**Hand-over note, carton packing hall**

Cartons come off the line faster than two people can stack them, and their backs suffer. The customer wants a six-axis palletizing robot arm on its own pedestal, complete with gripper. Other plants have the same need, so we plan 1,000 a year.

- **Load:** 200 kg at the tool face, gripper included, its centre up to 0.3 m beyond the face and 0.15 m off the face's axis. The first gripper lifts cartons of up to 30 kg; heavier tools will follow.
- **Reach:** 2.60 m from the turning axis to the wrist centre. Carton tops lie 0.8 to 2.2 m above the floor, 1.4 to 2.3 m from that axis.
- **Motion:** 110°/s on the three main axes, then 190, 150 and 210°/s at the wrist. It turns at least 150° each way and repeats within 0.5 mm.
- **Cartons:** they stand side by side, so only their tops can be touched. Tops measure 500 x 300 mm or more; some have hand holes.
- **Life:** 4 million full swings of the arm.
- **Room:** what stands on the floor fits a 1.2 m square. The whole station weighs 2,400 kg at most, for the hall's truck.
- **Interfaces:** tool face to ISO 9409-1-160-11-M12. Some customers will bolt the arm to their own steelwork: eight M24 threads on an 800 mm circle, in pairs 15° apart at the corners.
- **Supplies:** air at 6 bar. A separate cabinet holds the controller and 400 V drives. Electrics to IEC 60204-1.
- **Surroundings:** indoors, with paper dust. No oil may reach the cartons.
- **Failures:** if power or air fails, the arm stays put and no carton leaves the fence. Staff must be able to free the arm without the cabinet.

Our works builds heavy machinery. It has no boring mill for the largest pieces and can't grind gear teeth.

---

## Where the wrist has to go

The gripper will hang about 470 mm below the wrist centre, so the wrist works 1.27 to 2.67 m above the floor. I take a shoulder 320 mm out and 780 mm up, a lower arm of 1,125 mm, and a forearm of 1,142.5 mm set 200 mm above the elbow. Shoulder to wrist is then 1,125 + √(1,142.5² + 200²) = 2,285 mm. With the lower arm at its limit of 85°, the reach is 320 + 1,125 x sin 85° + 1,160 = 2,601 mm.

The highest, furthest carton and the lowest, furthest one set the pedestal's height. Below about 750 mm the arm can't stretch to the first. Above about 1,170 mm the lower arm leans past its 85° for the second. I choose 1,100 mm.

## Main choices

| Question | Option | At the brief's limits | Verdict |
|---|---|---|---|
| Height | Arm on the floor | Top carton needs 2,739 mm from the shoulder; there are 2,285 | Lost |
| | 1,100 mm pedestal | Needs 2,133 mm | Taken |
| Weight on axis 2 | Motor alone | 11,300 N·m / 249 = 45 N·m, lasting; the motor gives 30 | Lost |
| | Counterweight, 0.6 m behind | 7,000 / (9.81 x 0.6) = 1,190 kg; station over 3,000 kg | Lost |
| | Spring balancer | About 135 kg | Taken |
| Forearm roll | Reducer in line | Blocks the cable way; the wrist motors' cables would wrap outside through 600° | Lost |
| | Motor beside, spur pair | Forearm stays hollow | Taken |
| Grip | Side clamps | No room between cartons | Lost |
| | Vacuum plate | Touches the top only | Taken |

## Taking weight off axis 2

Two nested springs in a pivoting can pull on a 230 mm crank of the lower arm. They give 10.7 kN with the arm upright, where the pull passes through the axis, and 31 kN at 85°. The lever there is 225 mm, so they lift 31 x 0.225 = 7.0 kN·m. By estimate the drive never holds more than 5,750 N·m with the tool hanging. The outer spring, of 26 mm bar, reaches about 660 MPa, so both are to be shot-peened, which the model doesn't call for yet.

## Six drives from two motors

A 30 N·m motor serves axes 1 to 3 and a 7 N·m motor the wrist. For axes 4 and 5 I allow 5 m/s² sideways with the load 0.5 m from the axis: 200 x (9.81 x 0.15 + 5 x 0.5) = 794 N·m. A full-speed swing with the load 2.3 m out pulls at 1.92² x 2.3 = 8.5 m/s², and asks 200 x (9.81 x 0.15 + 8.5 x 0.5) = 1,144 N·m of axis 5: above its rating, within its peak. Its mean over a cycle is to be worked out. For axis 6 I take a load with a 0.3 m radius of gyration: 200 x (0.3² + 0.15²) = 22.5 kg·m², which reaches 210°/s in 0.3 s with 275 N·m. These figures hold with the tool hanging. Held level, the load alone asks 200 x 9.81 x 0.522 = 1,024 N·m of axis 4 or 5, above their rating but within their peak.

| Axis | Ratio | Motor rpm at rated speed / limit | Needed, N·m | Rated, N·m |
|---|---|---|---|---|
| 1 | 172 | 3,150 / 5,000 | acceleration only | 4,400 (peak 10,400) |
| 2 | 249 | 4,565 / 5,000 | 5,750 (estimate) | 6,300 |
| 3 | 201 | 3,685 / 5,000 | 3,800 (estimate) | 4,900 |
| 4 | 158 | 5,015 / 5,400 | 794 | 980 |
| 5 | 178 | 4,455 / 5,400 | 794; 1,144 in a full-speed swing | 980 (peak 2,400) |
| 6 | 121 | 4,235 / 5,400 | 275 | 430 |

With the arm stretched, axis 1 turns an estimated 2,900 kg·m². It reaches 110°/s in 1.92 x 2,900 / 10,400 = 0.5 s.

On axes 1, 2, 3, 5 and 6 the bought cycloidal reducers bring the main bearings; axis 5 has a support bearing in the other cheek. The forearm runs in two tapered bearings, 299 mm from centre to centre. With the tool hanging, wrist and load, 310 kg taken at the wrist centre, 1.02 m from the front one, put about 10 kN on the rear bearing and 13 kN on the front.

## A gear pair we can't grind

The spur pair of axis 4 follows its reducer, so its play shows at the tool. Hardening would warp teeth that we can't grind afterwards. Both gears are therefore finish-hobbed in tempered 42CrMo4, at an estimated 650 MPa on the flanks against 780 allowed. An eccentric ring sets the play to 0.02–0.05 mm. At the wheel's 142.5 mm radius, 0.05 mm moves the gripper's face by 0.17 mm.

## When an axis overruns

Axis 1 meets a 45 mm pin at 262 mm radius: 10,400 / 0.262 = 40 kN. Axes 2, 3 and 5 meet polyurethane dampers. Those of axes 2 and 3 stand on steel cups that fold in a crash. On axis 2 the drive pushes with 15,000 / 0.23 = 65 kN; the cup's 578 mm² yields at 136 kN.

## Holding a carton by its top

The plate is 420 x 240 mm, with 28 foam cells 32 mm across. At 40 kPa of vacuum they hold 22,500 mm² x 0.04 = 900 N. A 30 kg carton lifted at 5 m/s² needs 444 N. Swung at 110°/s and 2.3 m out, with friction of 0.5, it needs 30 x (9.81 + 1.92² x 2.3 / 0.5) = 803 N, and porous board asks twice that. The controller must keep such a carton to 0.5 x (900 / 60 - 9.81) = 2.6 m/s² sideways, which slows the swing, and not swing it during a lift at 5 m/s², which alone takes 2 x 444 = 888 N. Each cell has a check valve that shuts over a hand hole. One shut cell costs 900 / 28 = 32 N and leaves 868 N, too little for those 888, so porous cartons with hand holes must be lifted and swung more gently; how much is to be worked out.

## Pieces and processes at 1,000 a year

| Pieces | Material | Process and what it asks |
|---|---|---|
| Base, frame, lower arm, arm housing, forearm, tilt housing, balancer can | Ductile iron | Sand casting: draft, core openings, 3 mm stock on machined faces |
| Wrist fork, wrist covers | A356 | Sand casting; the fork is hardened to T6 for its threads |
| Motor covers, gear cover, cable cap | A356 | Gravity die casting: draft, plain cores |
| Pedestal | S235 | Sawn tube and cut plate, welded; top machined after stress relief |
| Gears of axes 1 and 5 | 16MnCr5 | Hobbed, case-hardened |
| Spindle; tool flange and balancer pins | C45; 42CrMo4 | Turned; bearing seats ground |
| Balancer springs | Spring steel | Coiled, to be peened |
| Motor housings | 6063-T6 | Extrusion: one section along the length |
| Gripper plates and column | 6061-T6 | Milled, turned |
| Equipment box | DC01 | Laser-cut, bent |
| Gaskets | NBR, foam | Die-cut |

Without a boring mill, the largest castings are only faced and roughed by milling. Their holes are drilled in jigs, and the seats of one axis are ground in one holding.

Stators, rotors, brakes, resolvers, reducers, bearings, seals, valves and connectors are bought.

## Cables and air through six joints

The harness rises through a 100 mm bore in axis 1, lying loose over 650 mm so that 170° of turn is 260° per metre. It climbs inside the lower arm and runs through the hollow forearm. The wires of motor 6 cross axis 5 through a bushed pivot. From the elbow on, air and gripper signals go outside in conduit; how far axis 4 may turn with them is to be tested. With these fitted, the controller keeps axis 5 within ±120° and axis 6 within ±220°.

An earth bar in the base has one wire to each motor, the frame, lower arm, arm housing and fork, so none of these links relies on a bearing for its earth. The pedestal and the equipment box are bonded by their bolts: the base's machined foot and the pedestal's machined top stay unpainted under the eight M24 bolts, and so do the box's seats on its arms, under four screws with serrated washers. A customer's own steelwork needs a bare face too.

## Building and servicing it

1. Weld, relieve, machine and anchor the pedestal.
2. Join base, reducer 1 and frame, then bolt them down.
3. Fit motors 1 and 2 and the lower arm.
4. Close the balancer in a press and hang it in.
5. Add the arm housing and forearm, and set the play of axis 4.
6. Draw in the harness, then bolt on the bench-built wrist.
7. Add gripper, covers and equipment box, fill the gears with oil, and master each axis at its gauge seats.

The wrist comes off as one unit once the plugs and earth wire under its left cover and the gripper's conduit are off. A jack screw in the balancer's lid takes the spring force off the arm.

## Check against the brief

Four changes I call for aren't in the model below yet, and hold up its release: an earth wire to the gripper, the circuit that opens the brakes in pulses, a new winding for axis 4 and the peening of the springs. Whether stronger drives and a stronger grip join them, the buyer must answer first.

| Target | Verdict |
|---|---|
| 200 kg | Missed with the tool held level: 1,024 N·m against 980 rated on axes 4 and 5, and about 5,750 + 981 = 6,731 against 6,300 on axis 2. Will the buyer ever hold 200 kg level? If so, these three need stronger drives, which add weight, and axis 3 must be checked, at about 3,800 + 981 = 4,781 against 4,900. With the tool hanging, as for cartons, the drives suffice by calculation, axis 5 only by its peak in a full-speed swing, but axis 2 by under a tenth on estimated weights, so its load is to be measured |
| 2.60 m | Met: 2,601 mm, with axis 2 at its limit |
| Carton positions | Met: the worst needs 82° of axis 2's 85° |
| Speeds | The ratios allow them. At 1.4 N·m/A the large motor would give axis 2 a back EMF of 1.4 / √3 x 478 rad/s = 386 V, above the 1.35 x 400 / √2 = 382 V of a loaded drive. It is therefore wound for 1.2 N·m/A, at 25 A and up to 5,000 rpm, which gives 331 V and leaves nearly 9% of motor speed in hand; to be tested under load. So is axis 4, whose 1.2 / √3 x 525 rad/s = 364 V leaves under 5% in hand. With mains a tenth low, which IEC 60204-1 provides for, there are only 0.9 x 382 = 344 V, and axis 4 misses its speed: its motor must be wound for fewer N·m/A. With a 30 kg carton 2.3 m out axis 1 misses: the grip on porous board allows it √(2.6 / 2.3) = 1.06 rad/s, or 61°/s. Full speed takes 2 x 803 = 1,606 N of grip, from more cell area or a deeper vacuum. Or will the slower swing do for the buyer? |
| 150° each way | Met: 170° |
| 0.5 mm repeat | To be tested |
| Carton tops | Size met: 420 x 240 mm; grip on real board to be tested |
| 4 million swings | To be tested; the springs are the doubt. In a full swing the outer one goes from about 280 to 660 MPa and the inner one from about 135 to 610 MPa, and the fatigue life of both is to be worked out first |
| 1.2 m square | Met on the floor: 1,050 mm; higher up, the base's tail with its sockets reaches about 660 mm from the pedestal's centre, and the plugs go further |
| 2,400 kg | Met by estimate: 1,970 kg, or about 2,090 if the arm comes out a tenth heavy; to be weighed |
| Tool face, M24 pattern | Met |
| 6 bar, 400 V | Air met: the ejector is rated for 6 bar. The motors are wound for 400 V; axis 2 and, once rewound, axis 4 are to be tested at full speed |
| No oil, dust | Seals at every oil room, foam under the hatch; to be tested |
| IEC 60204-1 | Missed at the gripper, which has no earth wire. One must cross axes 5 and 6; its way, its twist and one more terminal on the earth bar are to be worked out. The arm is bonded as far as the tilt housing, and pedestal and equipment box through bare bolted faces; to be tested |
| Power failure | Met by calculation for the arm: the brake of axis 2 holds 60 x 249 = 14,900 N·m. The valve keeps its state and the ejector runs on, but the brake of axis 1 stops a swing at 60 x 172 x 2.3 / 2,900 = 8.2 m/s² or more, against the 2.6 for porous board. A 30 kg carton can then slide off, and the fence must be built to catch it |
| Air failure | To be tested: by estimate the carton is held for about 2 s, while the arm stops; then it drops inside the fence |
| Freeing by hand | Missed until the brakes of axes 2 to 6 open in pulses, as said below. The six brake buttons take their 24 V from the cabinet, and have none if it is dead. Each arm therefore comes with a 24 V, 2 Ah battery in a plug for the base's power socket, which hangs by the fence's gate on a charger of its own. Once the cabinet is switched off and its plug pulled, the battery feeds the buttons, and only them: one brake of 0.8 A for 2 / 0.8 = 2.5 hours |

One hazard stays open: a freed arm sinks, or rises where the balancer outpulls its weight, and must be secured first. The buttons of axes 2 to 6 must open the brakes only in short pulses, so that it creeps; the circuit for this on the brake release board is to be worked out, then tested with 200 kg. Axis 1 carries no weight and has to be pushed, so its brake must stay open while the button is held. Two trade-offs I accept: a folded stop pin can be changed only with the frame lifted, and there are no encoders on the joints, so play in the gears goes uncorrected.

design.py (build123d, millimetres) builds the pieces and their assembly, and ends with product, the parts list, where each made piece names the folder of its shop programs. Part 1 of 4:

FILE: design.py
"""Six-axis palletizing robot, 200 kg at 2.60 m, on a welded pedestal, with a vacuum gripper."""

import math
from bisect import bisect
from contextlib import contextmanager
from functools import cache
from itertools import accumulate
from types import SimpleNamespace as Sizes

from build123d import *


def polar(radius, angle, at=(0, 0)):
    return (at[0] + radius * math.cos(math.radians(angle)), at[1] + radius * math.sin(math.radians(angle)))


def ring(count, d, start=0, at=(0, 0)):
    """Even places on a circle of diameter d."""
    return [polar(d / 2, start + 360 * k / count, at) for k in range(count)]


def shifted(places, by):
    return [(u + by[0], v + by[1]) for u, v in places]


def pilot(d):
    """The diameter of a spigot (g6) that centres a motor, reducer or link in an H7 bore of diameter d."""
    return d - (0.02 if d <= 100 else 0.03)


def eased(d):
    """The diameter of a spigot that is bonded into a bore of diameter d, or that centres no gear or bearing."""
    return d - (0.06 if d < 100 else 0.12 if d <= 200 else 0.2)


def corners(w, h, at=(0, 0)):
    return [(at[0] + i * w / 2, at[1] + j * h / 2) for i, j in ((1, 1), (-1, 1), (-1, -1), (1, -1))]


# ---------------------------------------------------------------- sizes
# Each link has X forward, Y to the robot's left and Z up, with the lower arm upright and the forearm level.
SHOULDER = (320, 780)
LOWER_ARM = 1125
ELBOW_RISE = 200
FOREARM = 1142.5
WRIST = 200
POSE = (12, 43, 22, 0, 25, 12)
RANGES = ((-170, 170), (-65, 85), (-180, 70), (-300, 300), (-130, 130), (-360, 360))
SPEEDS = (110, 110, 110, 190, 150, 210)
PAYLOAD = 200

STOCK = 3  # on cast faces that are machined
LEAD = 0.5  # lead-in chamfer
TIGHT = 0.01  # interference of light fits: journals k5, seats M7
FIRM, CUP = 0.04, 0.08  # interference of heavily loaded roller bearings, and of the cups of tapered ones
DRIVEN = 0.02  # interference of the hardened dowels, m6
# A diamond pin has a round shank, u6 in H7, and a head that bears on two lands, each this part of its diameter wide: its hole may lie 0.14 nearer to the pilot or dowel, or further off
DIAMOND = Sizes(shank=12, over={8: 0.03, 12: 0.04}, under=0.06, land=0.2, waist=0.6)
GASKET = Sizes(thick=1, gap=0.8)  # rubber, under the covers of gears
FOAM = Sizes(thick=3, gap=2)  # under the covers of the connection box
PLUG = Sizes(m=16, pitch=1.5, long=12, collar=(21, 4.5), key=8)  # DIN 908 M16x1.5
PITCH = {3: 0.5, 4: 0.7, 5: 0.8, 6: 1, 8: 1.25, 10: 1.5, 12: 1.75, 16: 2, 20: 2.5, 24: 3}
CLEAR = {3: 3.4, 4: 4.5, 5: 5.5, 6: 6.6, 8: 9, 10: 11, 12: 13.5, 16: 17.5, 24: 25}
HEAD = {3: 5.5, 4: 7, 5: 8.5, 6: 10, 8: 13, 10: 16, 12: 18, 16: 24, 20: 30}
HEX_KEY = {3: 2.5, 4: 3, 5: 4, 6: 5, 8: 6, 10: 8, 12: 10, 16: 14, 20: 17}
MIDDLE = [(0, 0)]
NIPPLE = Sizes(m=8, pitch=1, long=5.5)  # DIN 71412 A M8x1
BONDED = {8: (8.7, 14, 1), 10: (10.7, 16, 1.5), 12: (12.7, 18, 1.5)}  # sealing washers

# Each axis is mastered at two reamed seats, one in each link. A gauge pin passes both on axes 2, 3 and 5 at zero, and on axis 1 at its angle;
# a bridge gauge spans them on axes 4 and 6 at zero
GAUGE = Sizes(d=8, deep=10, radius_1=310, angle_1=-60, at_2=(-220, 19), seats_4=(145, 192), radius_5=88, seats_6=(112, -13))
# Axes 2, 3 and 5 meet a damper this many degrees beyond each end of their range
OVERRUN, DAMPER = 1.5, Sizes(d=50, high=15, thread=9)
# On axes 2 and 3 it stands on a steel cup, which bears the drive's 65 kN, folds in a crash and is then renewed. With rated load at top speed, that of axis 2
# starts at 170 kN and takes 2.8 kJ over 26 mm, and that of axis 3 starts at 130 kN and takes 1.4 kJ over 20 mm
CRUSH = {2: Sizes(wall=4, high=46, cap=6), 3: Sizes(wall=3, high=37, cap=6)}
STOP_3 = Sizes(radius=185, y=-178, lug=(160, 208), lug_face=-154, ear_face=-204, ear=(158, 212), seat=DAMPER.high + CRUSH[3].high, back=106, ends=(RANGES[2][1] + OVERRUN + 270, RANGES[2][0] - OVERRUN + 540))
STOP_5 = Sizes(rib=14, pad=(42, 20, 12), at=(-141, -76), screw=(-153, -76), horn=(-85, -62))
DAMPERS_3 = {"Z": (-STOP_3.radius, STOP_3.y), "X": (STOP_3.y, -STOP_3.radius)}
GAUGE_3 = polar(STOP_3.radius, 90 - sum(STOP_3.ends) / 2)

# Pedestal and equipment box
PEDESTAL = Sizes(side=750, high=1100, tube=200, wall=10, top=38, floor=20, floor_side=1050, low_rail=330, hole=340)
LEG_PITCH = PEDESTAL.side - PEDESTAL.tube
LEG_LENGTH = PEDESTAL.high - PEDESTAL.top - PEDESTAL.floor
RAIL_LENGTH = PEDESTAL.side - 2 * PEDESTAL.tube
GUSSET = Sizes(out=130, high=160, thick=12)
# An M20 floor anchor stands beside each gusset, as near to it and to the leg as drill and socket allow, so that the floor plate doesn't spring
ANCHOR = Sizes(hole=24, off=60)
ANCHOR_SPAN = (PEDESTAL.side + 2 * ANCHOR.off, LEG_PITCH - 2 * ANCHOR.off)
FLOOR_CLAMPING = corners(LEG_PITCH, LEG_PITCH)  # inside the legs
TOP_CLAMPING = ring(4, 440)
SERVICE_HOLE = Sizes(d=50, at=polar(168, 45))  # turning axis 1 brings the frame's screws and the drain plug over it
BOX = Sizes(long=560, deep=175, high=180, sheet=2, bend=3, middle=40, panels=(-135, 45), arms=(-155, 70), row=-105, level=100)
BOX_UNITS = {"Air service unit": Sizes(x=-228, long=90, high=165, slices=1, grams=1400, sold="air filter and regulator G1/2, 6 bar"),
             "Valve block": Sizes(x=-42, long=100, high=165, slices=3, grams=1900, sold="solenoid valve block 24 V 2 W, 3/2, bistable"),
             "Signal module": Sizes(x=185, long=150, high=150, slices=3, grams=1500, sold="PROFIBUS input and output module 24 V, IP67, with a B-coded bus socket and an L-coded supply socket")}
BOX_PORT, BOX_DROPS = 26, {"bus": (230, BOX.row + 19), "supply": (230, BOX.row - 19)}
BOX_SCREWS = [(x, y) for x in BOX.arms for y in (-22, -105)]
ANGLE = Sizes(leg=40, wall=6, long=120)

# Base
BASE = Sizes(front=377, rear=627, wide=720, foot=48, high=150, tail=410, floor=16, ceiling=125)
BASE_BOLTS = [polar(400, 45 + 90 * k + side * 7.5) for k in range(4) for side in (-1, 1)]
SLEEVES = [BASE_BOLTS[0], BASE_BOLTS[4]]
BASE_CLAMPING = corners(630, 606) + corners(690, 550)
BASE_CLIPS, GROMMET = [(-325, 40)], (100, 30)
HATCH = Sizes(at=(-505, 0), long=170, wide=320, level=144)
HATCH_SCREWS = corners(194, 344, HATCH.at) + [(HATCH.at[0] + side * 97, 0) for side in (-1, 1)]
BUTTONS, BUTTON_HOLE = [(-560, 45 * (2.5 - k)) for k in range(6)], 16.2  # brake release, axes 1 to 6
POWER_CUT_OUT, POWER_SCREWS = (112, 35, 3), (130, 32)  # heavy-duty housing of size 24 B
PANEL = Sizes(at=(0, 72), wide=380, high=124, thick=5, window=(330, 84, 16), power=(-85, 82), signal=(125, 82), air=(10, 82), tool=(55, 82))
PANEL_SCREWS = corners(356, 106, PANEL.at) + [(0, PANEL.at[1] + side * 53) for side in (-1, 1)]
PANEL_FACE = -BASE.rear - FOAM.gap - PANEL.thick
EARTH, LUG = (-566, -25), 0.8  # the base's earth screw, and the thickness of a ring lug
EARTH_BAR = Sizes(at=(-432, -78), size=(12, 116, 2), high=14, ways=11, pitch=8, screws=[(0, -51), (0, 51)])
MEASURING_BOARD = Sizes(at=(-505, 72), long=120, wide=130)
BRAKE_BOARD = Sizes(at=(-505, -97), long=120, wide=80)
BATTERY_AT, BATTERY_SCREWS, SPACER = (-505, -25), [(-42, 0), (42, 0)], 10
STOP = Sizes(radius=262, level=220, pin=45, deep=112, boss=104, screw=65, dimple=5, at=(-346, 0), foot=(80, 212), tongue=42, tip=-240, thick=40)
STOP_SCREWS, STOP_DOWELS = corners(42, 84, STOP.at), shifted([(0, -74), (0, 74)], STOP.at)

# Motors: Z is the shaft
LARGE = Sizes(name="Large", side=180, corner=96, round=14, circle=215, screw=12, pilot=150, flange=24, back=190, long=262, tie=6, tie_circle=180,
              stator=160, gap=110, winding=10, shield=168, room=156, front=(35, 72, 17), seal=(35, 52, 7), rear=(25, 52, 15), bar=45,
              end=32, neck=-12, tip=-44, hub=-60, key=(10, 8, 25), keyway=5, end_screw=10, washer=(40, 4),
              brake=(120, 32), brake_key=(8, 7, 18), brake_keyway=4, resolver=(52, 16), box=(28, 72, 36), box_level=236, sockets=(23, 17), grams=(8800, 4600, 2100, 180), torque=30,
              per_amp=1.2, rpm=5000, plugs=("M23 6", "M17 12"), inserts={-13: 18, 15: 12}, lead_drills=(12, 5), amps=25, brake_amps=0.8, wire=4, leads=(100, 105, 105, 70, 130, 210))
SMALL = Sizes(name="Small", side=120, corner=64, round=9, circle=145, screw=8, pilot=100, flange=20, back=154, long=216, tie=5, tie_circle=120,
              stator=104, gap=62, winding=16, shield=110, room=102, front=(20, 42, 12), seal=(20, 32, 7), rear=(17, 40, 12), bar=28,
              end=19, neck=-10, tip=-33, hub=-43, key=(6, 6, 18), keyway=3.5, end_screw=6, washer=(26, 3),
              brake=(76, 26), brake_key=(5, 5, 16), brake_keyway=3, resolver=(37, 14), box=(24, 44, 26), box_level=192, sockets=(12, 12), grams=(3500, 1500, 700, 90), torque=7,
              per_amp=1.2, rpm=5400, plugs=("M12 power 6", "M12 12"), inserts={-7: 10.5, 7: 10.5}, lead_drills=(8, 5), amps=6, brake_amps=0.5, wire=0.75, leads=(85, 86, 72, 47, 95, 140))
# The large stator has tooth coils with short heads. Its rotor is 108 across and 115 long, so that 30 N m ask 14 kPa of the air gap; a webbed hub keeps it light
ROTOR_HUB = Sizes(rim=12, sleeve=6, web=20)
TIE_ANGLE = 27
FLUTE = Sizes(wide=6, deep=2.5, pitch=22)  # along the flats of the large housings
BRAKE_SEAT = 2  # the recess in the shield that centres the brake, and with it the resolver
WAVE = 1.5  # fitted height of the wave spring behind the rear bearing
for size in (LARGE, SMALL):
    size.mounts = ring(4, size.circle, 45)
    size.ties = ring(4, size.tie_circle, TIE_ANGLE)
    size.shield_from = size.back - size.rear[2] - 2
    size.stack = (size.flange + 6 + size.winding, size.shield_from - 8 - size.winding)
    size.brake_from = size.back + 3
    size.brake_to = size.brake_from + size.brake[1]
    size.brake_screws = ring(3, size.brake[0] - 12, 60)
    size.box_face = size.side / 2 - 3
    size.box_screws = [(side * (size.box[1] / 2 - 5), size.box_level) for side in (-1, 1)]
    size.lead_holes = [polar((size.brake[0] + size.room) / 4 - 1, a) for a in (-28, 28)]  # phases, thermistor
    size.earth_level, size.earths = size.long - 14, [polar(size.room / 2 - 18, a) for a in (-125, 180)]  # bosses in the cover, for the leads from socket and stator

# Cycloidal reducers: on axes 2, 3 and 6 the case's seat is at 0 and the output looks along +Z
REDUCER_2 = Sizes(flange=370, thick=28, pilot=322, rear=65, nose=316, out=280, face=65, motor=120, screw=12, screws=ring(18, 347), out_screw=16, out_screws=ring(12, 216, 15), dowel=(12, (108, 0)), shaft=LARGE, ratio=249)
REDUCER_3 = Sizes(flange=304, thick=28, pilot=262, rear=65, nose=258, out=230, face=65, motor=120, screw=10, screws=ring(16, 283), out_screw=12, out_screws=ring(16, 184), dowel=(12, (72, 0)), shaft=LARGE, ratio=201)
REDUCER_6 = Sizes(flange=164, thick=16, pilot=128, rear=42, nose=126, out=104, face=32, motor=84, screw=6, screws=ring(12, 146), out_screw=8, out_screws=ring(10, 80), dowel=(8, (0, 27)), shaft=SMALL, ratio=121)
REDUCER_1 = Sizes(foot=580, seat=176, screws=ring(16, 524, 11.25), pilot=400, top=335, out=380, bolt_seat=220, wheel=348, wheel_screws=ring(6, 166), dowel=(0, -168), ratio=37.4)
REDUCER_5 = Sizes(flange=190, seat=-118, pilot=160, screws=ring(12, 175, 15), face=-80, spigot=60, bolt_seat=-124.5, out_screws=ring(8, 96, 22.5), dowel=(48, 0), ratio=81)

# Spur gears: module, teeth and width
PINION_1, WHEEL_1 = (2.5, 25, 30), (2.5, 115, 30)
PINION_4, WHEEL_4 = (3, 45, 39), (3, 95, 36)
PINION_5, WHEEL_5 = (2, 25, 18), (2, 55, 17)
BACKLASH = 0.12  # off each gear that runs ahead of its reducer
# The pair of axis 4 follows its reducer, so no quench may warp it: it is finish-hobbed in tempered steel, which bears 780 MPa on the flanks against 650 at rated torque
# An eccentric ring moves the pinion 0.3 each way, and is set for 0.02 of play at the tightest tooth; with 0.02 of run-out in each gear the widest has 0.05, or 1.2 minutes of arc
BACKLASH_4, ECCENTRIC = 0.01, Sizes(outer=176, throw=0.3, long=41, seal=16, holes=35)
PRIMARY_RATIO = 75


def centres(a, b):
    return a[0] * (a[1] + b[1]) / 2


# Frame
MOTOR_1_ANGLE = 90
MOTOR_1 = polar(centres(PINION_1, WHEEL_1), MOTOR_1_ANGLE)
FRAME = Sizes(pad=410, deck=390, roof=380, room=298, seat=-35, facing=384, drum=205, wall=18, web=-3)
CABLE_TUBE, TUBE_SEAL, DRAIN_1 = 116, 244, polar(168, MOTOR_1_ANGLE)
FRAME_BOLTS = [polar(168, MOTOR_1_ANGLE + 48 + 24 * k) for k in range(12)]
FRAME_CLAMPING = [(-190, 100), (140, 160), (45, -207), (-85, -192)]
CHEEK_CLAMPING = [(-275, 728), (-100, 628), (5, 728), (58, 630)]
OIL_1, OIL_2 = (-112, 84), shifted([(0, 112), (0, -112)], SHOULDER)
FRAME_CLIPS, CHEEK_CLIPS = [(104, -180)], [(-150, 680), (-230, 688)]
RISER_CLIP, RETURN_CLIP = (-28, 768), (45, 590)
# A closed box under the balancer ties its two cheeks together: at full spring force they close by less than 0.1
SADDLE = Sizes(outer=[(-398, 533, 10), (-222, 350), (-112, 350), (-112, 484, 20)], room=[(-362, 515, 6), (-245, 394, 10), (-124, 394, 10), (-124, 474, 10)], vents=[(-250, 434), (-110, 434)])
RIM_NOTCH = polar(FRAME.drum + 8, 65, SHOULDER)
# Rows: height, rear, front, right, left, fullness
UPRIGHT = [(333, 125, 298, -135, 85, 3.5), (420, 112, 308, -128, 72, 3.5), (500, 108, 356, -100, 70, 4), (570, 110, 408, -68, 70, 4), (650, 130, 458, -38, 72, 4), (740, 150, 490, -28, 74, 4)]

# Balancer: X runs from the trunnions to the eye
TRUNNION = (-430, 700)
BALANCER = Sizes(y=-175, crank=230, outer=254, inner=236, lid=240, flange=278, rear=-408, wall=361, nose=391, boss=148, cheek=152, seat=188, pin=75, rod=50, guide=80, neck=110, eye=52, step=10)
SPRINGS = {"Outer spring": Sizes(wire=26, outer=222, coils=13, free=910, seat=0), "Inner spring": Sizes(wire=20, outer=160, coils=16, free=780, seat=BALANCER.step)}  # together 10.7 kN upright, 31 kN at 85 degrees
SPRING_BAR = "51CrV4 to EN 10089, ground, hardened and tempered to 1600 MPa"
TRUNNION_SPAN = math.dist(SHOULDER, TRUNNION)
CRANK_ANGLE = math.degrees(math.atan2(TRUNNION[1] - SHOULDER[1], TRUNNION[0] - SHOULDER[0]))
CRANK = polar(BALANCER.crank, CRANK_ANGLE)
ROD_LENGTH, ROD_FLATS = 770, Sizes(across=41, long=34, at=85)
ROD_STUD, LOCK_WASHER = Sizes(long=80, in_eye=40, tapped=45), (25.3, 48.5, 3.2)
TRUNNION_BEARING, TRUNNION_BALL = (40, 62, 22), Sizes(d=53, wide=28, proud=3, play=0.2)
EYE_BEARING, EYE_SEAL, SLIP = (40, 90, 23), (50, 68, 8), 0.02
EYE_SLEEVE = Sizes(long=55, floor=36.5, seat=42.5)
LID_SCREWS = ring(8, 258, 22.5)
GUIDE_SCREWS, GUIDE_FLANGE, GUIDE_NIPPLE, WIPER = ring(4, 104, 45), 16, 6, (50, 58, 5)
PIN_SCREWS, TRUNNION_SCREWS = ring(4, 78, 45), ring(4, 100, 45)
CHEEK_FACES = (BALANCER.y + BALANCER.cheek, BALANCER.y + BALANCER.seat + STOCK)  # of the left cheek

# Lower arm. Rows: length, outer side, inner side, front, rear, fullness
BEAM = [(-178, -285, -128, -115, 105, 3.5), (-80, -318, -120, -162, 148, 4), (0, -335, -120, -182, 165, 4), (110, -350, -126, -175, 148, 4), (260, -354, -142, -158, 112, 4.5),
        (450, -347, -148, -150, 108, 4.5), (650, -338, -158, -140, 115, 4.5), (800, -345, -195, -132, 120, 4.5), (940, -350, -212, -130, 128, 4.5),
        (1040, -328, -212, -141, 141, 4), (1125, -310, -210, -152, 152, 4), (1190, -300, -210, -138, 138, 4), (1278, -288, -214, -98, 98, 3.5)]
ARM = Sizes(wall=12, low_face=-95, low_floor=-130, top_face=-190, top_floor=-220, lugs=((-242, -208), (-142, -108)))
# The dampers of axis 2 stand back to back on a rib under the hub. A heel on the balancer's inner lug meets the rear one, and a horn the front one
STOP_2 = Sizes(at=(-122, 550), rear=386, front=436, high=DAMPER.high + CRUSH[2].high, tie=160)
ARM_WINDOWS = {370: -155, 640: -166}  # height, and the level of the cable clip behind it
ARM_CLAMPING = ring(8, 110, 22.5)
ARM_SLOTS, ARM_EYE = [(-62, 486), (-70, 720)], (-226, 648)
ARM_TAPS = [(26, 580), (60, 535), (60, 480)]  # for the brackets of hose packages

# Arm housing and forearm: X from axis 3
TUBE = (0, ELBOW_RISE)
MOTOR_4 = (centres(PINION_4, WHEEL_4), ELBOW_RISE)
HOUSING = Sizes(seat=-130, front=175, rear=-265, floor=-196, motor_4=-80, cover=-302, side=-127, crown=331, case=(172, 128))
FRONT_BEARING, REAR_BEARING = (150, 210, 38), (130, 180, 32)
FRONT_SEAL, REAR_SEAL = (200, 230, 15), (110, 130, 12)
SPINDLE = Sizes(pilot=140, face=178, flange=155, shoulder=138, wheel=-258, bore=90, screws=ring(12, 178), key=(32, 18, 50), keyway=11, key_at=(0, -227), thread=(120, 2, -284, -256))
CASE_SCREWS = [polar(162, a, TUBE) for a in (80, 130, 180, 230, 280)] + [polar(118, a, MOTOR_4) for a in (-75, 0, 75)]
CASE_DOWELS = [polar(162, 155, TUBE), polar(118, -38, MOTOR_4)]
OIL_3, OIL_4 = [(-104, 0), (104, 0)], shifted([(40, 70), (40, -70)], MOTOR_4)
CASE_LUGS = [polar(184, 145, TUBE), polar(184, 215, TUBE), polar(140, 50, MOTOR_4), polar(140, -50, MOTOR_4)]
ELBOW_CLIP, CROWN_CLIPS, COVER_CLIP = (128, 210), [(-40, 0), (140, 0)], (190, 280)
PRIMARY_SCREWS = [polar(96, 37 * (k - 3.5)) for k in range(8)]  # none lies behind the spindle wheel
ECCENTRIC_AT = (MOTOR_4[0], MOTOR_4[1] - ECCENTRIC.throw)
PRIMARY = Sizes(pilot=166, body=164, face=-24, spigot=40, web=16, screws=ring(8, 76))
CAP_SCREWS = ring(4, 180, 45)
WRIST_JOINT = -445  # from the wrist centre
WRIST_PILOT = 130
WRIST_SCREWS, WRIST_DOWEL = ring(12, 188, 15), [(94, 0)]

# Wrist: X from the wrist centre. Rows: length, half width, half height, fullness
FORK_ROWS = [(WRIST_JOINT - STOCK, 112, 112, 2), (-420, 128, 116, 2.4), (-380, 153, 120, 3), (-340, 169, 123, 3.4), (-290, 177, 125, 3.8), (-200, 179, 126, 4), (-100, 179, 127, 4),
             (0, 179, 129, 4), (45, 178, 121, 4), (80, 172, 101, 3.8), (105, 155, 75, 3.4), (120, 127, 47, 3), (127, 84, 22, 2.6)]
# The gap between the cheeks. Rows: height, half width, its back, corner radius
GAP_ROWS = [(0, 88, -186, 34), (35, 89, -190, 38), (62, 91, -200, 50), (88, 97, -216, 70), (112, 107, -231, 92), (140, 124, -246, 118)]
FORK = Sizes(seam=134, motor=-118, bearing=96, pocket=112, belly=-122)
FORK_TEMPER = "T6 before machining: 8 h at 540 C, quenched in hot water, aged 6 h at 160 C; 75 HB or more"  # its threads hold reducer 5 and the wrist's joint
IDLERS = [(-centres(WHEEL_5, WHEEL_5) * k, 0) for k in (1, 2)]
MOTOR_5 = (IDLERS[1][0] - centres(PINION_5, WHEEL_5), 0)
COVER_SCREWS = [(-390, 0)] + [(x, side * z) for x, z in ((-255, 102), (-110, 105), (77, 74)) for side in (-1, 1)]
OIL_5, OIL_6, POCKET_CLIP = (-165, -34), (94, 0), (-140, 18)
DRAIN_5 = Sizes(at=(-214, 66), level=169, m=10, pitch=1, long=8, collar=(14, 3), key=5)  # DIN 908 M10x1
# The bare spot faces of the links' earth screws
BONDS = {"frame": (("+Y", FRAME.web - 1), (-250, 600)), "lower arm": (("-Y", ARM_WINDOWS[370]), (-18, 336)),
         "arm housing": (("-Y", HOUSING.side), (ELBOW_CLIP[0], 186)), "forearm": (("+Y", FORK.pocket + STOCK - 1), (-200, -52))}
BRACKET = Sizes(thick=10, bend=16, side=-184, rear=-320, wide=40, front=-50, screws=[(-300, -45), (-300, 15)], clips=[(-300, -26), (-70, -26)])
SUPPORT_BEARING, IDLER_BEARING = (80, 110, 16), (20, 47, 14)
TILT = Sizes(motor=62, seat=146, nose=170, ear=63, left=86, pivot=82, belly=-81)
PIVOT_SCREWS, PIVOT_BORE = [polar(33, a) for a in (-105, -35, 35, 105)], 50
# ISO 9409-1-160-11-M12
TOOL_FACE = Sizes(d=200, thick=26, recess=100, deep=8, sunk=8, dowel=ring(12, 160)[:1], screws=ring(12, 160)[1:])

# Gripper: Z from the tool face toward the carton
GRIPPER = Sizes(disc=18, column=170, foot=190, body=226, plate=253, foam=273, outline=(420, 240, 12), manifold=(230, 110, 12), seal=(376, 196, 25))
COLUMN_SCREWS, COLUMN_DOWELS = ring(6, 76, 30), ring(2, 76)
GRIPPER_SCREWS = corners(396, 216) + corners(230, 216)
SUCTION_HOLES = [(50 * i, 50 * j - 75) for i in range(-3, 4) for j in range(4)]
CELL_VALVE = Sizes(m=5, long=5, across=8, high=10, bore=2)
PORTS = [(88, 0), (-88, 0)]  # ejector, vacuum switch
UNIT_SCREWS = [(0, -24), (0, 24)]


# ---------------------------------------------------------------- features
# A face is the way it looks and its level, such as ("-Y", -35); places on it are the two other coordinates.
CUTS = []  # the machined features of the piece that was built last


def spot(face, at=(0, 0)):
    """A place on a face, with Z out of the metal."""
    (sign, axis), level = face
    k = "XYZ".index(axis)
    point, normal = list(at), [0, 0]
    point.insert(k, level)
    normal.insert(k, 1 if sign == "+" else -1)
    return Plane(tuple(point), x_dir=(0, 1, 0) if k == 0 else (1, 0, 0), z_dir=tuple(normal)).location


def outline(points):
    """A polygon; a third number rounds that corner."""
    with BuildSketch() as sketch:
        with BuildLine():
            Polyline(*[p[:2] for p in points], close=True)
        make_face()
        for p in points:
            if len(p) > 2:
                fillet(sketch.vertices().sort_by_distance((*p[:2], 0))[0], p[2])
    return sketch.face()


def figure(size):
    """A circle of that diameter, or a rectangle (long, wide, corner radius)."""
    with BuildSketch() as sketch:
        if not isinstance(size, tuple):
            Circle(size / 2)
        elif 2 * size[2] == min(size[:2]):
            SlotOverall(max(size[:2]), min(size[:2]), rotation=90 * (size[1] > size[0]))
        else:
            RectangleRounded(*size)
    return sketch.face()


def pear(r0, r1, span):
    """Two circles, the second span along X, and their tangents."""
    a = math.degrees(math.acos((r0 - r1) / span))
    far = (span, 0)
    with BuildSketch() as sketch:
        with BuildLine():
            ThreePointArc(polar(r0, a), polar(r0, 180), polar(r0, -a))
            Line(polar(r0, -a), polar(r1, -a, far))
            ThreePointArc(polar(r1, -a, far), polar(r1, 0, far), polar(r1, a, far))
            Line(polar(r1, a, far), polar(r0, a))
        make_face()
    return sketch.face()


def prism(face, shape, height, at=(0, 0), edge=0):
    """A figure or sketch raised from a face (sunk, if height is negative), its rims rounded by edge."""
    solid = Solid.extrude(shape if isinstance(shape, Face) else figure(shape), (0, 0, height))
    if edge:
        solid = solid.fillet(edge, [e for e in solid.edges() if e.bounding_box().size.Z < 0.01])
    return spot(face, at) * solid


def drafted(face, shape, up, down):
    """A sketch on the parting, raised and sunk with draft."""
    flat = spot(face) * shape
    normal = spot(face).z_axis.direction
    return [extrude(flat, high, side * normal, taper=2, mode=Mode.PRIVATE).solid() for side, high in ((1, up), (-1, down))]


def spun(points, axis="Z", at=(0, 0)):
    """Points (radius, level) revolved about an axis."""
    return spot(("+" + axis, 0), at) * Solid.revolve(Plane.XZ * outline(points), 360, Axis.Z)


def turned(points, lead=LEAD):
    """A lathe profile (radius, z), counter-clockwise; its square outside corners get the lead-in."""
    profile = []
    for a, b, c in zip([points[-1], *points], points, [*points[1:], points[0]]):
        u, v = Vector(b) - Vector(a), Vector(c) - Vector(b)
        short = min(u.length, v.length)
        size = short if short <= lead + TIGHT else min(lead, 0.6 * short)
        if b[0] > 5 and u.normalized().cross(v.normalized()).Z > 0.99:
            profile += [tuple(Vector(b) - u.normalized() * size)[:2], tuple(Vector(b) + v.normalized() * size)[:2]]
        else:
            profile.append(b)
    profile = [p for p, q in zip(profile, [*profile[1:], profile[0]]) if math.dist(p, q) > 1e-6]
    CUTS.append(Sizes(kind="turn", profile=profile))
    revolve(Plane.XZ * outline(profile), Axis.Z)


def remove(kind, face, tool, at, **sizes):
    CUTS.append(Sizes(kind=kind, face=face, at=list(at), **sizes))
    add([spot(face, p) * tool for p in at], mode=Mode.SUBTRACT)


def skim(face, size, at=MIDDLE, over=STOCK + 1):
    """Faces off what stands up to over above a face."""
    remove("skim", face, prism(("+Z", 0), size, over), at, size=size, over=over, depth=0)


def pocket(face, size, depth, at=MIDDLE):
    remove("pocket", face, prism(("+Z", 0), size, -depth), at, size=size, over=0, depth=depth)


def bore(face, d, depth, at=MIDDLE):
    """An H7 seat with its lead-in."""
    tool = spun([(0, -depth), (d / 2, -depth), (d / 2, -LEAD), (d / 2 + LEAD, 0), (0, 0)])
    remove("bore", face, tool, at, size=d, over=0, depth=depth)


def spigot(face, d, outer, high):
    """Faces all round a pilot, which is left standing with its lead-in."""
    tool = spun([(d / 2, 0), (outer / 2, 0), (outer / 2, high), (d / 2 - LEAD, high), (d / 2, high - LEAD)])
    remove("spigot", face, tool, MIDDLE, size=outer, over=high, depth=0, pilot=d)


def drill(face, d, depth, at=MIDDLE, kind="drill"):
    remove(kind, face, prism(("+Z", 0), d, -depth), at, size=d, depth=depth)


def pointed(face, d, depth, at, kind="drill"):
    """A hole whose drill point leads into a smaller one."""
    remove(kind, face, spun([(0, -depth - d / 2 * math.tan(math.radians(31))), (d / 2, -depth), (d / 2, 0), (0, 0)]), at, size=d, depth=depth)


def clamping(face, depth, at, sunk=0, room=18):
    """Holes for the screws that hold a piece on the machine, with room for their heads under a face that is cut."""
    if sunk:
        pointed(face, room, sunk, at, "jig")
    drill((face[0], face[1] + int(face[0][0] + "1")), 9, depth + 1, at, "jig")


def ream(face, d, depth, at=MIDDLE):
    drill(face, d, depth, at, "ream")


def tap(face, m, depth, at=MIDDLE, pitch=0, hole=0):
    """A thread of that depth, with its core hole three pitches deeper or more."""
    pitch = pitch or PITCH[m]
    core, hole = round(m - pitch + 0.01, 1), max(hole, depth + 3 * pitch)
    tool = spun([(0, -hole), (core / 2, -hole), (core / 2, -depth), (m / 2, -depth), (m / 2, 0), (0, 0)])
    remove("tap", face, tool, at, size=core, depth=hole, m=m, thread=depth, pitch=pitch)


def port(face, wall, at=MIDDLE):
    """The thread of a screw plug or union, and its passage through the wall."""
    tap(face, PLUG.m, min(wall, PLUG.m) + 2 * PLUG.pitch + 0.5, at, PLUG.pitch, wall)


def earth_seat(link, depth, over=4):
    """The thread of a link's earth screw, in a spot face that stays bare."""
    face, at = BONDS[link]
    if over:
        skim(face, 36, [at], over)
    tap(face, 6, depth, [at])


def gauge_seat(face, at, depth=GAUGE.deep):
    ream(face, GAUGE.d, depth, [at])


def groove(face, size, wide, depth):
    """The groove of an O-ring, along a figure."""
    outer, inner = (prism(("+Z", 0), (size[0] + by, size[1] + by, size[2] + by / 2), -depth) for by in (wide, -wide))
    remove("groove", face, (outer - inner).solid(), MIDDLE, size=size, wide=wide, depth=depth)


def neck(d, root, level, wide):
    """The groove of an O-ring, round a turned diameter."""
    CUTS.append(Sizes(kind="neck", d=d, root=root, level=level, wide=wide))
    add(spun(corners((d - root) / 2, wide, ((d + root) / 4, level))), mode=Mode.SUBTRACT)


def keyway(d, key, sunk, z0, z1):
    """DIN 6885 keyway through a hub, toward +X."""
    to = d / 2 - sunk + key[1] + 0.3
    CUTS.append(Sizes(kind="keyway", wide=key[0], to=to, span=(z0, z1)))
    with Locations((to / 2, 0, (z0 + z1) / 2)):
        Box(to, key[0], z1 - z0, mode=Mode.SUBTRACT)


def teeth(gear, z0, z1, backlash=BACKLASH):
    """Involute teeth of 20 degrees, the first on +X. The shop can't grind flanks, so they stay as hobbed"""
    module, count, _ = gear
    pitch = module * count / 2
    base, root, tip = pitch * math.cos(math.radians(20)), pitch - 1.25 * module, pitch + module

    def half(r):
        roll = [math.tan(a) - a for a in (math.radians(20), math.acos(min(base / r, 1)))]
        return math.degrees((math.pi * module / 2 - backlash) / (2 * pitch) + roll[0] - roll[1])

    radii, step = (max(base, root), pitch, tip + 0.2), 360 / count
    with BuildSketch() as gap:
        with BuildLine():
            flanks = [[polar(r, half(r)) for r in radii], [polar(r, step - half(r)) for r in radii]]
            for flank in flanks:
                ThreePointArc(*flank)
            floor = [polar(root, half(root)), polar(root, step - half(root))] if root < base else []
            Polyline(flanks[0][0], *floor, flanks[1][0])
            Line(flanks[0][2], flanks[1][2])
        make_face()
    CUTS.append(Sizes(kind="teeth", module=module, count=count, backlash=backlash, span=(z0, z1)))
    tool = prism(("+Z", z0), gap.face(), z1 - z0)
    add([Rot(0, 0, step * k) * tool for k in range(count)], mode=Mode.SUBTRACT)


# ---------------------------------------------------------------- sculpted bodies
def section(x, y0, y1, z0, z1, n, slope):
    """The outline across X, widest at z = 0; n is 2 for an ellipse and 6 for nearly square; slope is the draft."""
    y, half, edges = (y0 + y1) / 2, (y1 - y0) / 2, []
    turns = [k * math.pi / 200 for k in range(201)]
    rise = [0, *(math.sin(t) ** (2 / n) for t in turns[1:-1]), 0]
    for high in (z1, z0):
        lean = min(slope * abs(high), 0.6 * half)
        fine = [(y + (half - lean * r) * math.copysign(abs(math.cos(t)) ** (2 / n), math.cos(t)), high * r) for t, r in zip(turns, rise)]
        run = [0, *accumulate(math.dist(a, b) for a, b in zip(fine, fine[1:]))]
        points = [fine[0]]
        for k in range(1, 12):
            i = bisect(run, run[-1] * k / 12) - 1
            t = (run[-1] * k / 12 - run[i]) / (run[i + 1] - run[i])
            points.append([a + (b - a) * t for a, b in zip(fine[i], fine[i + 1])])
        ways = [Vector(0, -lean, way * high).normalized() * (run[-1] / 12) for way in (1, -1)]
        edges.append(Edge.make_spline([Vector(x, *p) for p in [*points, fine[-1]]], ways, parameters=list(range(13)), scale=False))
    return Wire(edges)


def dome(row, depth):
    """Rows that close an end over that depth."""
    x, y0, y1, z0, z1, n = row
    y = (y0 + y1) / 2
    return [(x + depth * (1 - math.sqrt(1 - f * f)), y + (y0 - y) * f, y + (y1 - y) * f, z0 * f, z1 * f, n) for f in (0.2, 0.4, 0.6, 0.8, 0.93, 1)]


def even(rows, count):
    """Rows at even steps, on curves that pass through the given ones and never overshoot them."""
    steps = [math.hypot(b[0] - a[0], max(abs(v - u) for u, v in zip(a[1:5], b[1:5]))) for a, b in zip(rows, rows[1:])]
    rates = [[(v - u) / h for u, v in zip(a, b)] for a, b, h in zip(rows, rows[1:], steps)]
    slopes = [rates[0], *([2 * p * q / (p + q) if p * q > 0 else 0 for p, q in zip(a, b)] for a, b in zip(rates, rates[1:])), rates[-1]]
    out = []
    for i in range(count):
        s, k = i * sum(steps) / (count - 1), 0
        while k < len(steps) - 1 and s > steps[k]:
            s, k = s - steps[k], k + 1
        t, h = s / steps[k], steps[k]
        out.append([(1 + 2 * t) * (1 - t) ** 2 * a + t * (1 - t) ** 2 * h * p + t * t * (3 - 2 * t) * b + t * t * (t - 1) * h * q for a, b, p, q in zip(rows[k], rows[k + 1], slopes[k], slopes[k + 1])])
    return out


def body(rows, at=Plane.XY, count=24, draft=2):
    """A smooth solid along X through rows (x, y0, y1, z0, z1, fullness), parted at z = 0."""
    return Solid.make_loft([at * section(*row, math.tan(math.radians(draft))) for row in even(rows, count)])


def inside(rows, wall):
    return [(x, y0 + wall, y1 - wall, z0 + wall, z1 - wall, n) for x, y0, y1, z0, z1, n in rows]


def both_sides(rows):
    return [(x, -y, y, -z, z, n) for x, y, z, n in rows]


def casting(outer, rooms):
    """The raw casting: its outer body, less the rooms that cores leave."""
    add(outer)
    for room in rooms:
        add(room, mode=Mode.SUBTRACT)


# ---------------------------------------------------------------- links
# Base, frame, lower arm and balancer can are beyond the mill's travel, and the shop has no boring mill. The router only faces and roughs them, in light passes;
# their holes are drilled and tapped in jigs, and the seats of reducers and motors are ground, those of one axis in one holding
@cache
def cast_base():
    with BuildPart() as outer:
        with BuildSketch(Plane.XY.offset(-STOCK)):
            RectangleRounded(2 * BASE.front, BASE.wide, 130)
        extrude(amount=BASE.foot + 2 * STOCK - 1, taper=3)
        fillet(outer.edges().group_by(Axis.Z)[-1], 8)
        for level, size in ((44, (726, 692, 200)), (88, (686, 658, 280)), (122, (622, 616, 300)), (BASE.high + STOCK, (596, 596, 296))):
            with BuildSketch(Plane.XY.offset(level)):
                RectangleRounded(*size)
        loft()
        # Connection box and the boss of the stop block
        with BuildSketch(Plane.XY.offset(-STOCK)):
            with Locations((-BASE.rear + 186, 0)):
                RectangleRounded(390, BASE.tail, 16)
        extrude(amount=HATCH.level + 2 * STOCK, taper=2)
        with BuildSketch(Plane.XY.offset(130)):
            with Locations(STOP.at):
                RectangleRounded(STOP.foot[0] + 8, STOP.foot[1] + 8, 14)
        extrude(amount=STOP.level + STOCK - 130, taper=3)
    with BuildPart() as room:
        loft([Pos(0, 0, z) * figure(size) for z, size in ((-20, (696, 664, 275)), (58, (672, 640, 280)), (92, (616, 600, 290)), (106, (570, 566, 280)))], ruled=True)
    rooms = [room.part, prism(("+Z", 90), REDUCER_1.pilot - 12, 80),
             *[prism(("+Z", -20), 50, 50, p, edge=10) for p in ring(4, 750, 45)],
             prism(("+Z", BASE.floor + STOCK), (370, 366, 20), 106, (-422, 0), edge=8),
             prism(("+Z", 110), (HATCH.long, HATCH.wide, 20), 60, HATCH.at),
             prism(("-X", -590), PANEL.window, 50, PANEL.at),
             prism(("-X", -BASE.rear), (430, 170, 5), 20, PANEL.at)]
    return outer.part, rooms


def board_holes(board):
    return corners(board.long - 10, board.wide - 10)


def make_base():
    with BuildPart() as part:
        casting(*cast_base())
        clamping(("-Z", -STOCK), 60, BASE_CLAMPING, 9)
        under, top, hatch, floor = ("-Z", 0), ("+Z", BASE.high), ("+Z", HATCH.level), ("+Z", BASE.floor)
        skim(under, (1030, 740, 20), [((BASE.front - BASE.rear) / 2, 0)])
        pocket(under, 30, BASE.foot + 1, BASE_BOLTS)
        bore(under, 40, 14, SLEEVES)
        skim(top, 600)
        bore(top, REDUCER_1.pilot, 10)
        tap(top, 16, 30, REDUCER_1.screws)
        skim(("+Z", BASE.foot), 64, BASE_BOLTS, over=50)
        skim(("+Z", STOP.level), (100, 230, 12), [STOP.at])
        tap(("+Z", STOP.level), 16, 33, STOP_SCREWS)
        ream(("+Z", STOP.level), 20, 31, STOP_DOWELS)
        tap(("-Z", BASE.ceiling), 8, 13, BASE_CLIPS)
        skim(hatch, (222, 372, 14), [HATCH.at])
        tap(hatch, 6, 11, HATCH_SCREWS)
        skim(floor, (164, 290, 12), [HATCH.at])
        tap(floor, 3, 8, [p for board in (MEASURING_BOARD, BRAKE_BOARD) for p in shifted(board_holes(board), board.at)])
        tap(floor, 4, 8, shifted(BATTERY_SCREWS, BATTERY_AT))
        tap(floor, 6, 9, [EARTH, *shifted(EARTH_BAR.screws, EARTH_BAR.at)])
        tap(("-X", -BASE.rear), 6, 12, PANEL_SCREWS)
    return part.part


@cache
def cast_frame():
    standing = Plane((0, 0, 0), x_dir=(0, 0, 1), z_dir=(0, 1, 0))
    under, motor = REDUCER_1.top - STOCK, FRAME.seat + REDUCER_2.motor + STOCK
    thick = BALANCER.seat - BALANCER.cheek + STOCK
    rear, front = STOP_2.rear, STOP_2.front
    with BuildPart() as rib:
        add(prism(("+X", 300), outline([(50, 625), (-32, 625), (-45, 580, 10), (-150, 580, 10), (-150, 516, 16), (-70, 480, 30), (50, 515)]), 150))
        add(prism(("+Z", 470), outline([(rear, -160), (front, -160), (front, -92, 20), (front + 2, -60, 50), (front - 24, 10, 60), (345, 48), (301, 30), (301, -62), (rear - 24, -77, 30), (rear, -90, 12)]), 170), mode=Mode.INTERSECT)
    with BuildPart() as outer:
        add(spun([(0, under), (238, under), (238, FRAME.deck, 12), (158, FRAME.deck, 20), (132, 402, 20), (0, 402)]))
        add(prism(("+Z", 356), (184, 184, 16), FRAME.pad + STOCK - 356, MOTOR_1, edge=2))
        add(prism(("+Z", 385), (70, 38, 16), FRAME.pad + STOCK - 385, (OIL_1[0] + 16, OIL_1[1]), edge=2))
        add(body(UPRIGHT, standing, 12))
        add(spun([(0, FRAME.seat - STOCK), (FRAME.drum - 2, FRAME.seat - STOCK, 6), (FRAME.drum, 0), (FRAME.drum - 4, 72, 30), (168, 108, 8), (156, 108, 8), (136, motor, 6), (0, motor)], "Y", SHOULDER))
        add(rib.part)
        add(spun([(0, under), (STOP.boss / 2, under), (STOP.boss / 2, 425, 30), (30, 460), (0, 460)], at=(STOP.radius, 0)))
        # Cheeks that carry the balancer
        left = outline([(150, 376), (150, 850), (50, 785, 120), (-505, 775, 70), (-505, 645, 70), (-205, 376)])
        add(prism(("-Y", BALANCER.y + BALANCER.cheek), left, -thick, edge=6))
        right = outline([(-35, 346, 12), (-35, 415, 60), (-375, 775, 70), (-505, 775, 70), (-505, 645, 70), (-235, 346, 20)])
        add(prism(("-Y", BALANCER.y - BALANCER.cheek), right, thick, edge=6))
        add(prism(("+Z", 338), outline([(-215, -60), (-215, -345), (-45, -345), (10, -200)]), 50))
        add(prism(("-Y", CHEEK_FACES[0] + 8), outline(SADDLE.outer), 2 * BALANCER.cheek + 16))
    with BuildPart() as room:
        add(body(inside([(380, *UPRIGHT[0][1:]), *UPRIGHT[1:5]], FRAME.wall), standing, 8))
        # The upright's wall runs at full thickness round the facing of reducer 2 and into the hub
        rim, hub = FRAME.facing / 2 + FRAME.wall, FRAME.drum - 12
        add(spun([(0, -150), (rim, -150), (rim, FRAME.seat + 10, 20), (hub, FRAME.seat + 35, 20), (hub, 150), (0, 150)], "Y", SHOULDER), mode=Mode.SUBTRACT)
        add(prism(("+Z", 300), 640, 104), mode=Mode.SUBTRACT)
        add(prism(("+X", 370), 300, 120, (0, 540)), mode=Mode.SUBTRACT)
        add(prism(("+Z", 390), (150, 140, 40), REDUCER_1.top + STOP.deep + 12 - 390, (STOP.radius + 30, 25)), mode=Mode.SUBTRACT)
    rooms = [spun([(0, 310), (FRAME.room / 2 - STOCK, 310), (FRAME.room / 2 - STOCK, FRAME.roof - STOCK, 3), (54, FRAME.roof - STOCK), (54, 430), (0, 430)]),
             prism(("+Z", 310), 78, 120, MOTOR_1),
             prism(("+Z", 310), STOP.pin - 8, 130, (STOP.radius, 0), edge=6),
             prism(("-Y", 30), (208, 170, 50), 66, (-6, 489)),
             room.part,
             prism(("-Y", FRAME.web), outline([(85, 604, 30), (85, 754, 30), (-366, 750, 30), (-366, 562, 40), (-150, 400, 24), (-150, 604, 70)]), -40, edge=8),
             prism(("-Y", BALANCER.y - BALANCER.cheek - 20), outline([(-45, 385, 14), (-335, 692, 24), (-430, 610, 24), (-225, 385, 24)]), 40, edge=8),
             prism(("+Y", 46), (90, 104, 40), 54, (228, 482)),
             prism(("-Y", CHEEK_FACES[0]), outline(SADDLE.room), 2 * BALANCER.cheek),
             *[prism(("+X", -132), 48, 30, p) for p in SADDLE.vents],
             spun([(0, -60), (157, -60), (157, 6), (180, 6, 10), (180, 54, 16), (40, 54), (40, 130), (0, 130)], "Y", SHOULDER)]
    return outer.part, rooms


def make_frame():
    with BuildPart() as part:
        casting(*cast_frame())
        under, pad, deck = ("-Z", REDUCER_1.top), ("+Z", FRAME.pad), ("+Z", FRAME.deck)
        seat, motor = ("-Y", FRAME.seat), ("+Y", FRAME.seat + REDUCER_2.motor)
        clamping(("-Z", REDUCER_1.top - STOCK), 60, FRAME_CLAMPING)
        clamping(("-Y", BALANCER.y + BALANCER.cheek), 42, CHEEK_CLAMPING)
        skim(under, 640)
        bore(under, REDUCER_1.out, 5)
        tap(("-Z", REDUCER_1.top + 5), 16, 26, FRAME_BOLTS)
        ream(("-Z", REDUCER_1.top + 5), 12, 13, [REDUCER_1.dowel])
        pocket(("-Z", REDUCER_1.top + 5), FRAME.room, FRAME.roof - STOCK - REDUCER_1.top - 5)
        skim(("-Z", FRAME.roof), FRAME.room)
        bore(("-Z", FRAME.roof), CABLE_TUBE, 17)
        bore(under, STOP.pin, STOP.deep, [(STOP.radius, 0)])
        tap(("+X", STOP.radius + STOP.boss / 2), 10, 34, [(0, REDUCER_1.top + STOP.screw)])
        gauge_seat(under, polar(GAUGE.radius_1, 180 - GAUGE.angle_1), 54)
        skim(pad, (230, 208, 16), shifted([(-20, -9)], MOTOR_1))
        bore(pad, LARGE.pilot, 6, [MOTOR_1])
        tap(pad, 12, 19, shifted(LARGE.mounts, MOTOR_1))
        tap(deck, 8, 16, FRAME_CLIPS)
        port(pad, 34, [OIL_1])
        skim(seat, FRAME.facing, [SHOULDER], over=30)
        skim(("-Y", FRAME.seat + 25), 40, [RIM_NOTCH], over=29)
        bore(seat, REDUCER_2.pilot, 28, [SHOULDER])
        tap(seat, 12, 26, shifted(REDUCER_2.screws, SHOULDER))
        skim(motor, 262, [SHOULDER])
        skim(motor, (70, 110, 20), shifted([(0, 160)], SHOULDER), over=24)  # notch in the rim, over the filler plug
        bore(motor, LARGE.pilot, 6, [SHOULDER])
        tap(motor, 12, 19, shifted(LARGE.mounts, SHOULDER))
        port(motor, 34, OIL_2)
        tap(("+Y", FRAME.web), 8, 24, CHEEK_CLIPS)
        earth_seat("frame", 11)
        tap(("+Y", CHEEK_FACES[1]), 8, 13, [RISER_CLIP])
        tap(("+Y", CHEEK_FACES[1]), 8, 42, [RETURN_CLIP])
        gauge_seat(("+Y", CHEEK_FACES[1]), shifted([GAUGE.at_2], SHOULDER)[0], 40)
        drill(("+X", STOP_2.front), CLEAR[10], STOP_2.front - STOP_2.rear, [STOP_2.at], "jig")
        for side in (1, -1):
            cheek = ("+Y" if side > 0 else "-Y", BALANCER.y + side * BALANCER.seat)
            skim(cheek, 126, [TRUNNION])
            bore(cheek, BALANCER.pin, BALANCER.seat - BALANCER.cheek + 1, [TRUNNION])
            tap(cheek, 8, 18, shifted(TRUNNION_SCREWS, TRUNNION))
    return part.part

@cache
def cast_lower_arm():
    upright = Plane((0, 0, 0), x_dir=(0, 0, 1), z_dir=(-1, 0, 0))
    elbow = (0, LOWER_ARM)
    hollow = inside(BEAM, ARM.wall)
    first, last = (hollow[0][0] + ARM.wall, *hollow[0][1:]), (hollow[-1][0] - ARM.wall, *hollow[-1][1:])
    with BuildPart() as outer:
        add(body(dome(BEAM[0], 40) + BEAM[1:-1] + dome(BEAM[-1], -34)[::-1], upright, 44))
        add(spun([(0, -190), (158, -190), (156, ARM.low_face + STOCK, 5), (0, ARM.low_face + STOCK)], "Y"))
        add(spun([(0, -245), (131, -245), (129, ARM.top_face + STOCK, 4), (0, ARM.top_face + STOCK)], "Y", elbow))
        for y0, y1 in ARM.lugs:
            add(prism(("-Y", y1), Rot(0, 0, CRANK_ANGLE) * pear(100, 58, BALANCER.crank), y1 - y0 + STOCK * (y0 < BALANCER.y), edge=5))
        # Heel and horn, each drawn as it lies on its damper of axis 2, and the lug for those of axis 3
        heel, horn = STOP_2.rear - STOP_2.high - SHOULDER[0], STOP_2.front + STOP_2.high - SHOULDER[0]
        add(prism(("-Y", -110), Rot(0, 0, RANGES[1][0] - OVERRUN) * outline([(-50, -130), (-50, -270), (heel, -258, 6), (heel, -130)]), 30))
        add(prism(("-Y", -102), Rot(0, 0, RANGES[1][1] + OVERRUN) * outline([(100, 0), (100, -110), (horn, -170, 30), (horn, -258, 6), (horn + 46, -258, 26), (horn + 92, -130, 70), (135, 40)]), 44, edge=4))
        sector = [(*polar(r, 90 - a), 3) for a, span in zip(STOP_3.ends, (STOP_3.lug[::-1], STOP_3.lug)) for r in span]
        add(prism(("-Y", STOP_3.lug_face), outline(sector), 60, elbow))
        add(prism(("-Y", -208), Rot(0, 0, 90 - sum(STOP_3.ends) / 2) * pear(105, 38, STOP_3.radius), 40, elbow, edge=5))
    with BuildPart() as room:
        add(body(dome(first, 30) + hollow[1:-1] + dome(last, -24)[::-1], upright, 40))
        add(prism(("+Y", ARM.low_floor - 16), 330, 60), mode=Mode.SUBTRACT)
        add(prism(("+Y", ARM.top_floor - 14), 300, 60, elbow), mode=Mode.SUBTRACT)
        add(prism(("-Y", -190), (160, 80, 20), 62, shifted([GAUGE_3], (0, LOWER_ARM - 30))[0]), mode=Mode.SUBTRACT)
    # Openings on the outer side for the screws and the harness
    rooms = [room.part, prism(("-Y", ARM.low_floor - STOCK), 280, 240), prism(("-Y", ARM.top_floor - STOCK), 220, 150, elbow)]
    rooms += [prism(("-Y", -300), (110, 160, 50), 75, (0, z)) for z in ARM_WINDOWS]
    rooms += [prism(("+Y", -140), (26, 90, 13), -70, p) for p in ARM_SLOTS] + [prism(("+X", 100), 44, 60, ARM_EYE)]
    return outer.part, rooms


def make_lower_arm():
    with BuildPart() as part:
        casting(*cast_lower_arm())
        for unit, at, face, floor in ((REDUCER_2, (0, 0), ARM.low_face, ARM.low_floor), (REDUCER_3, (0, LOWER_ARM), ARM.top_face, ARM.top_floor)):
            clamping(("+Y", face + STOCK), 44, shifted(ARM_CLAMPING, at), 14, 22)
            skim(("+Y", face), unit.out + 44, [at])
            bore(("+Y", face), unit.out, 5, [at])
            drill(("+Y", face - 5), CLEAR[unit.out_screw], face - floor, shifted(unit.out_screws, at))
            skim(("-Y", floor), HEAD[unit.out_screw] + 6, shifted(unit.out_screws, at))
            ream(("+Y", face - 5), unit.dowel[0], 13, shifted([unit.dowel[1]], at))
        gauge_seat(("+Y", ARM.lugs[1][1]), GAUGE.at_2)
        gauge = (GAUGE_3[0], LOWER_ARM + GAUGE_3[1])
        gauge_seat(("+Y", STOP_3.lug_face), gauge, 36)
        pointed(("-Y", -248), 10, 60, [gauge])  # the gauge pin goes in from the outer side
        tap(("+Y", -150), 8, 24, ARM_TAPS)
        earth_seat("lower arm", 14, 6)
        lug = ("-Y", ARM.lugs[0][0])
        skim(lug, 104, [CRANK])
        bore(lug, EYE_SEAL[0], 135, [CRANK])
        tap(lug, 8, 18, shifted(PIN_SCREWS, CRANK))
        for z, level in ARM_WINDOWS.items():
            skim(("-Y", level), (76, 40, 12), [(0, z)], over=14)
            tap(("-Y", level), 8, 18, [(-20, z)])
    return part.part


def gear_case(less=0):
    """The outline of the gear case of axis 4, about the forearm's line."""
    return pear(HOUSING.case[0] - less, HOUSING.case[1] - less, MOTOR_4[0])


@cache
def cast_arm_housing():
    motor, front = HOUSING.seat + REDUCER_3.motor + STOCK, HOUSING.front + STOCK
    with BuildPart() as outer:
        add(spun([(0, -180), (120, -180), (120, -140, 20), (100, -100, 20), (100, 64, 20), (130, 104, 20), (130, front, 5), (0, front)], "X", TUBE))
        add(prism(("+X", -180), 226, 290, (0, ELBOW_RISE + 14)))
        add(spun([(0, HOUSING.seat - STOCK), (162, HOUSING.seat - STOCK, 4), (166, -50, 30), (132, motor, 12), (0, motor)], "Y"))
        add(prism(("+X", HOUSING.rear - STOCK), gear_case(), 98, TUBE))
        fillet(outer.faces().filter_by(Axis.X).filter_by_position(Axis.X, -171, -169).sort_by(SortBy.AREA)[-1].outer_wire().edges(), 14)
        add([prism(("+X", -230), 40, 22, p, edge=3) for p in CASE_LUGS])
        add([prism(("+Z", HOUSING.crown), 30, -14, p, edge=2) for p in CROWN_CLIPS])
        # Ears for the dampers and the boss of the gauge seat
        (near, far), seat, back = STOP_3.ear, STOP_3.seat, STOP_3.back
        ear = [(near, seat, 5), (far, seat, 3), (far, back, 8), (near, back, 5)]
        root = [(110, -20), (154, -20), *ear[1:3], (125, 135), (100, 112)]
        web = [(near, 0), (far - 6, seat + 2), (near, seat + 8)]
        for points, level, deep in ((ear, STOP_3.ear_face, 90), (root, HOUSING.seat - STOCK, 58), (web, STOP_3.lug_face + 6, 20)):
            for mirrored in ([(-u, -v, *r) for u, v, *r in points], [(-v, -u, *r) for u, v, *r in points[::-1]]):
                add(prism(("-Y", level), outline(mirrored), -deep))
        add(prism(("-Y", HOUSING.seat - STOCK), 30, -35, GAUGE_3))
    rooms = [spun([(0, -290), (80, -290), (80, 90), (99, 98), (99, 200), (0, 200)], "X", TUBE),
             prism(("+X", -140), 184, 225, (0, ELBOW_RISE + 16), edge=20),
             prism(("+X", HOUSING.floor - STOCK), gear_case(20), -90, TUBE),
             prism(("+X", -210), ECCENTRIC.outer - 8, 60, MOTOR_4),
             spun([(0, -150), (127, -150), (127, -61), (88, -38, 10), (40, -38), (40, 10), (0, 10)], "Y")]
    return outer.part, rooms


def make_arm_housing():
    with BuildPart() as part:
        casting(*cast_arm_housing())
        seat, motor = ("-Y", HOUSING.seat), ("+Y", HOUSING.seat + REDUCER_3.motor)
        front, rear, floor = ("+X", HOUSING.front), ("-X", HOUSING.rear), ("-X", HOUSING.floor)
        clamping(("-X", -230), 22, CASE_LUGS)
        skim(rear, (530, 360, 110), [(83, ELBOW_RISE)])
        tap(rear, 8, 18, CASE_SCREWS)
        ream(rear, 8, 14, CASE_DOWELS)
        skim(floor, 212, [TUBE, MOTOR_4])
        bore(floor, REAR_BEARING[1] - CUP, REAR_BEARING[2], [TUBE])
        bore(floor, ECCENTRIC.outer, 28, [ECCENTRIC_AT])
        tap(floor, 8, 16, shifted(PRIMARY_SCREWS, MOTOR_4))
        skim(front, 270, [TUBE])
        bore(front, FRONT_SEAL[1], FRONT_SEAL[2], [TUBE])
        bore(("+X", HOUSING.front - FRONT_SEAL[2]), FRONT_BEARING[1] - CUP, HOUSING.front - FRONT_SEAL[2] - SPINDLE.shoulder + FRONT_BEARING[2], [TUBE])
        skim(seat, REDUCER_3.flange + 8)
        bore(seat, REDUCER_3.pilot, 28)
        tap(seat, 10, 21, REDUCER_3.screws)
        gauge_seat(("-Y", HOUSING.seat - STOCK), GAUGE_3)
        for axis, at in DAMPERS_3.items():
            drill(("-" + axis, -STOP_3.back), CLEAR[10], STOP_3.back - STOP_3.seat, [at], "jig")
        skim(("-Y", HOUSING.side), (30, 96, 12), [ELBOW_CLIP])
        tap(("-Y", HOUSING.side), 8, 12, [ELBOW_CLIP])
        earth_seat("arm housing", 10, 0)
        tap(("+Z", HOUSING.crown), 8, 13, CROWN_CLIPS)
        skim(motor, (184, 184, 15), over=60)
        bore(motor, LARGE.pilot, 6)
        tap(motor, 12, 19, LARGE.mounts)
        skim(motor, 30, OIL_3)
        port(motor, 43, OIL_3)
        gauge_seat(("+Y", 130), (GAUGE.seats_4[0], ELBOW_RISE))
    return part.part


@cache
def cast_gear_cover():
    rim, back = HOUSING.rear + STOCK, HOUSING.cover - STOCK
    with BuildPart() as outer:
        loft([spot(("+X", rim), TUBE) * gear_case(), spot(("+X", back), TUBE) * gear_case(3)])
        fillet(outer.edges().group_by(Axis.X)[0], 10)
    with BuildPart() as room:
        loft([spot(("+X", rim + 1), TUBE) * gear_case(20), spot(("+X", -286), TUBE) * gear_case(23)])
        fillet(room.edges().group_by(Axis.X)[0], 6)
        add(spun([(0, -288), (14, -288), (12, -278, 3), (0, -278)], "X", COVER_CLIP), mode=Mode.SUBTRACT)
    return outer.part, [room.part]


def make_gear_cover():
    with BuildPart() as part:
        casting(*cast_gear_cover())
        rim, back = ("+X", HOUSING.rear - GASKET.gap), ("-X", HOUSING.cover)
        skim(rim, (530, 360, 110), [(83, ELBOW_RISE)])
        drill(rim, CLEAR[8], 22, CASE_SCREWS)
        ream(rim, 8, 14, CASE_DOWELS)
        skim(back, (530, 360, 110), [(83, ELBOW_RISE)])
        pocket(back, 22, 17, CASE_SCREWS)
        bore(back, REAR_SEAL[1], REAR_SEAL[2], [TUBE])
        pocket(("-X", HOUSING.cover + REAR_SEAL[2]), 118, 5, [TUBE])
        tap(back, 6, 10, shifted(CAP_SCREWS, TUBE))
        tap(back, 8, 13, [COVER_CLIP])
        port(back, 16, OIL_4)
    return part.part


@cache
def cast_cable_cap():
    with BuildPart() as outer:
        add(spun([(0, -2), (100, -2), (99, 10, 3), (81, 10, 4), (77, 92, 18), (0, 94)]))
    return outer.part, [spun([(0, -3), (75, -3), (71, 86, 13), (0, 88)])]
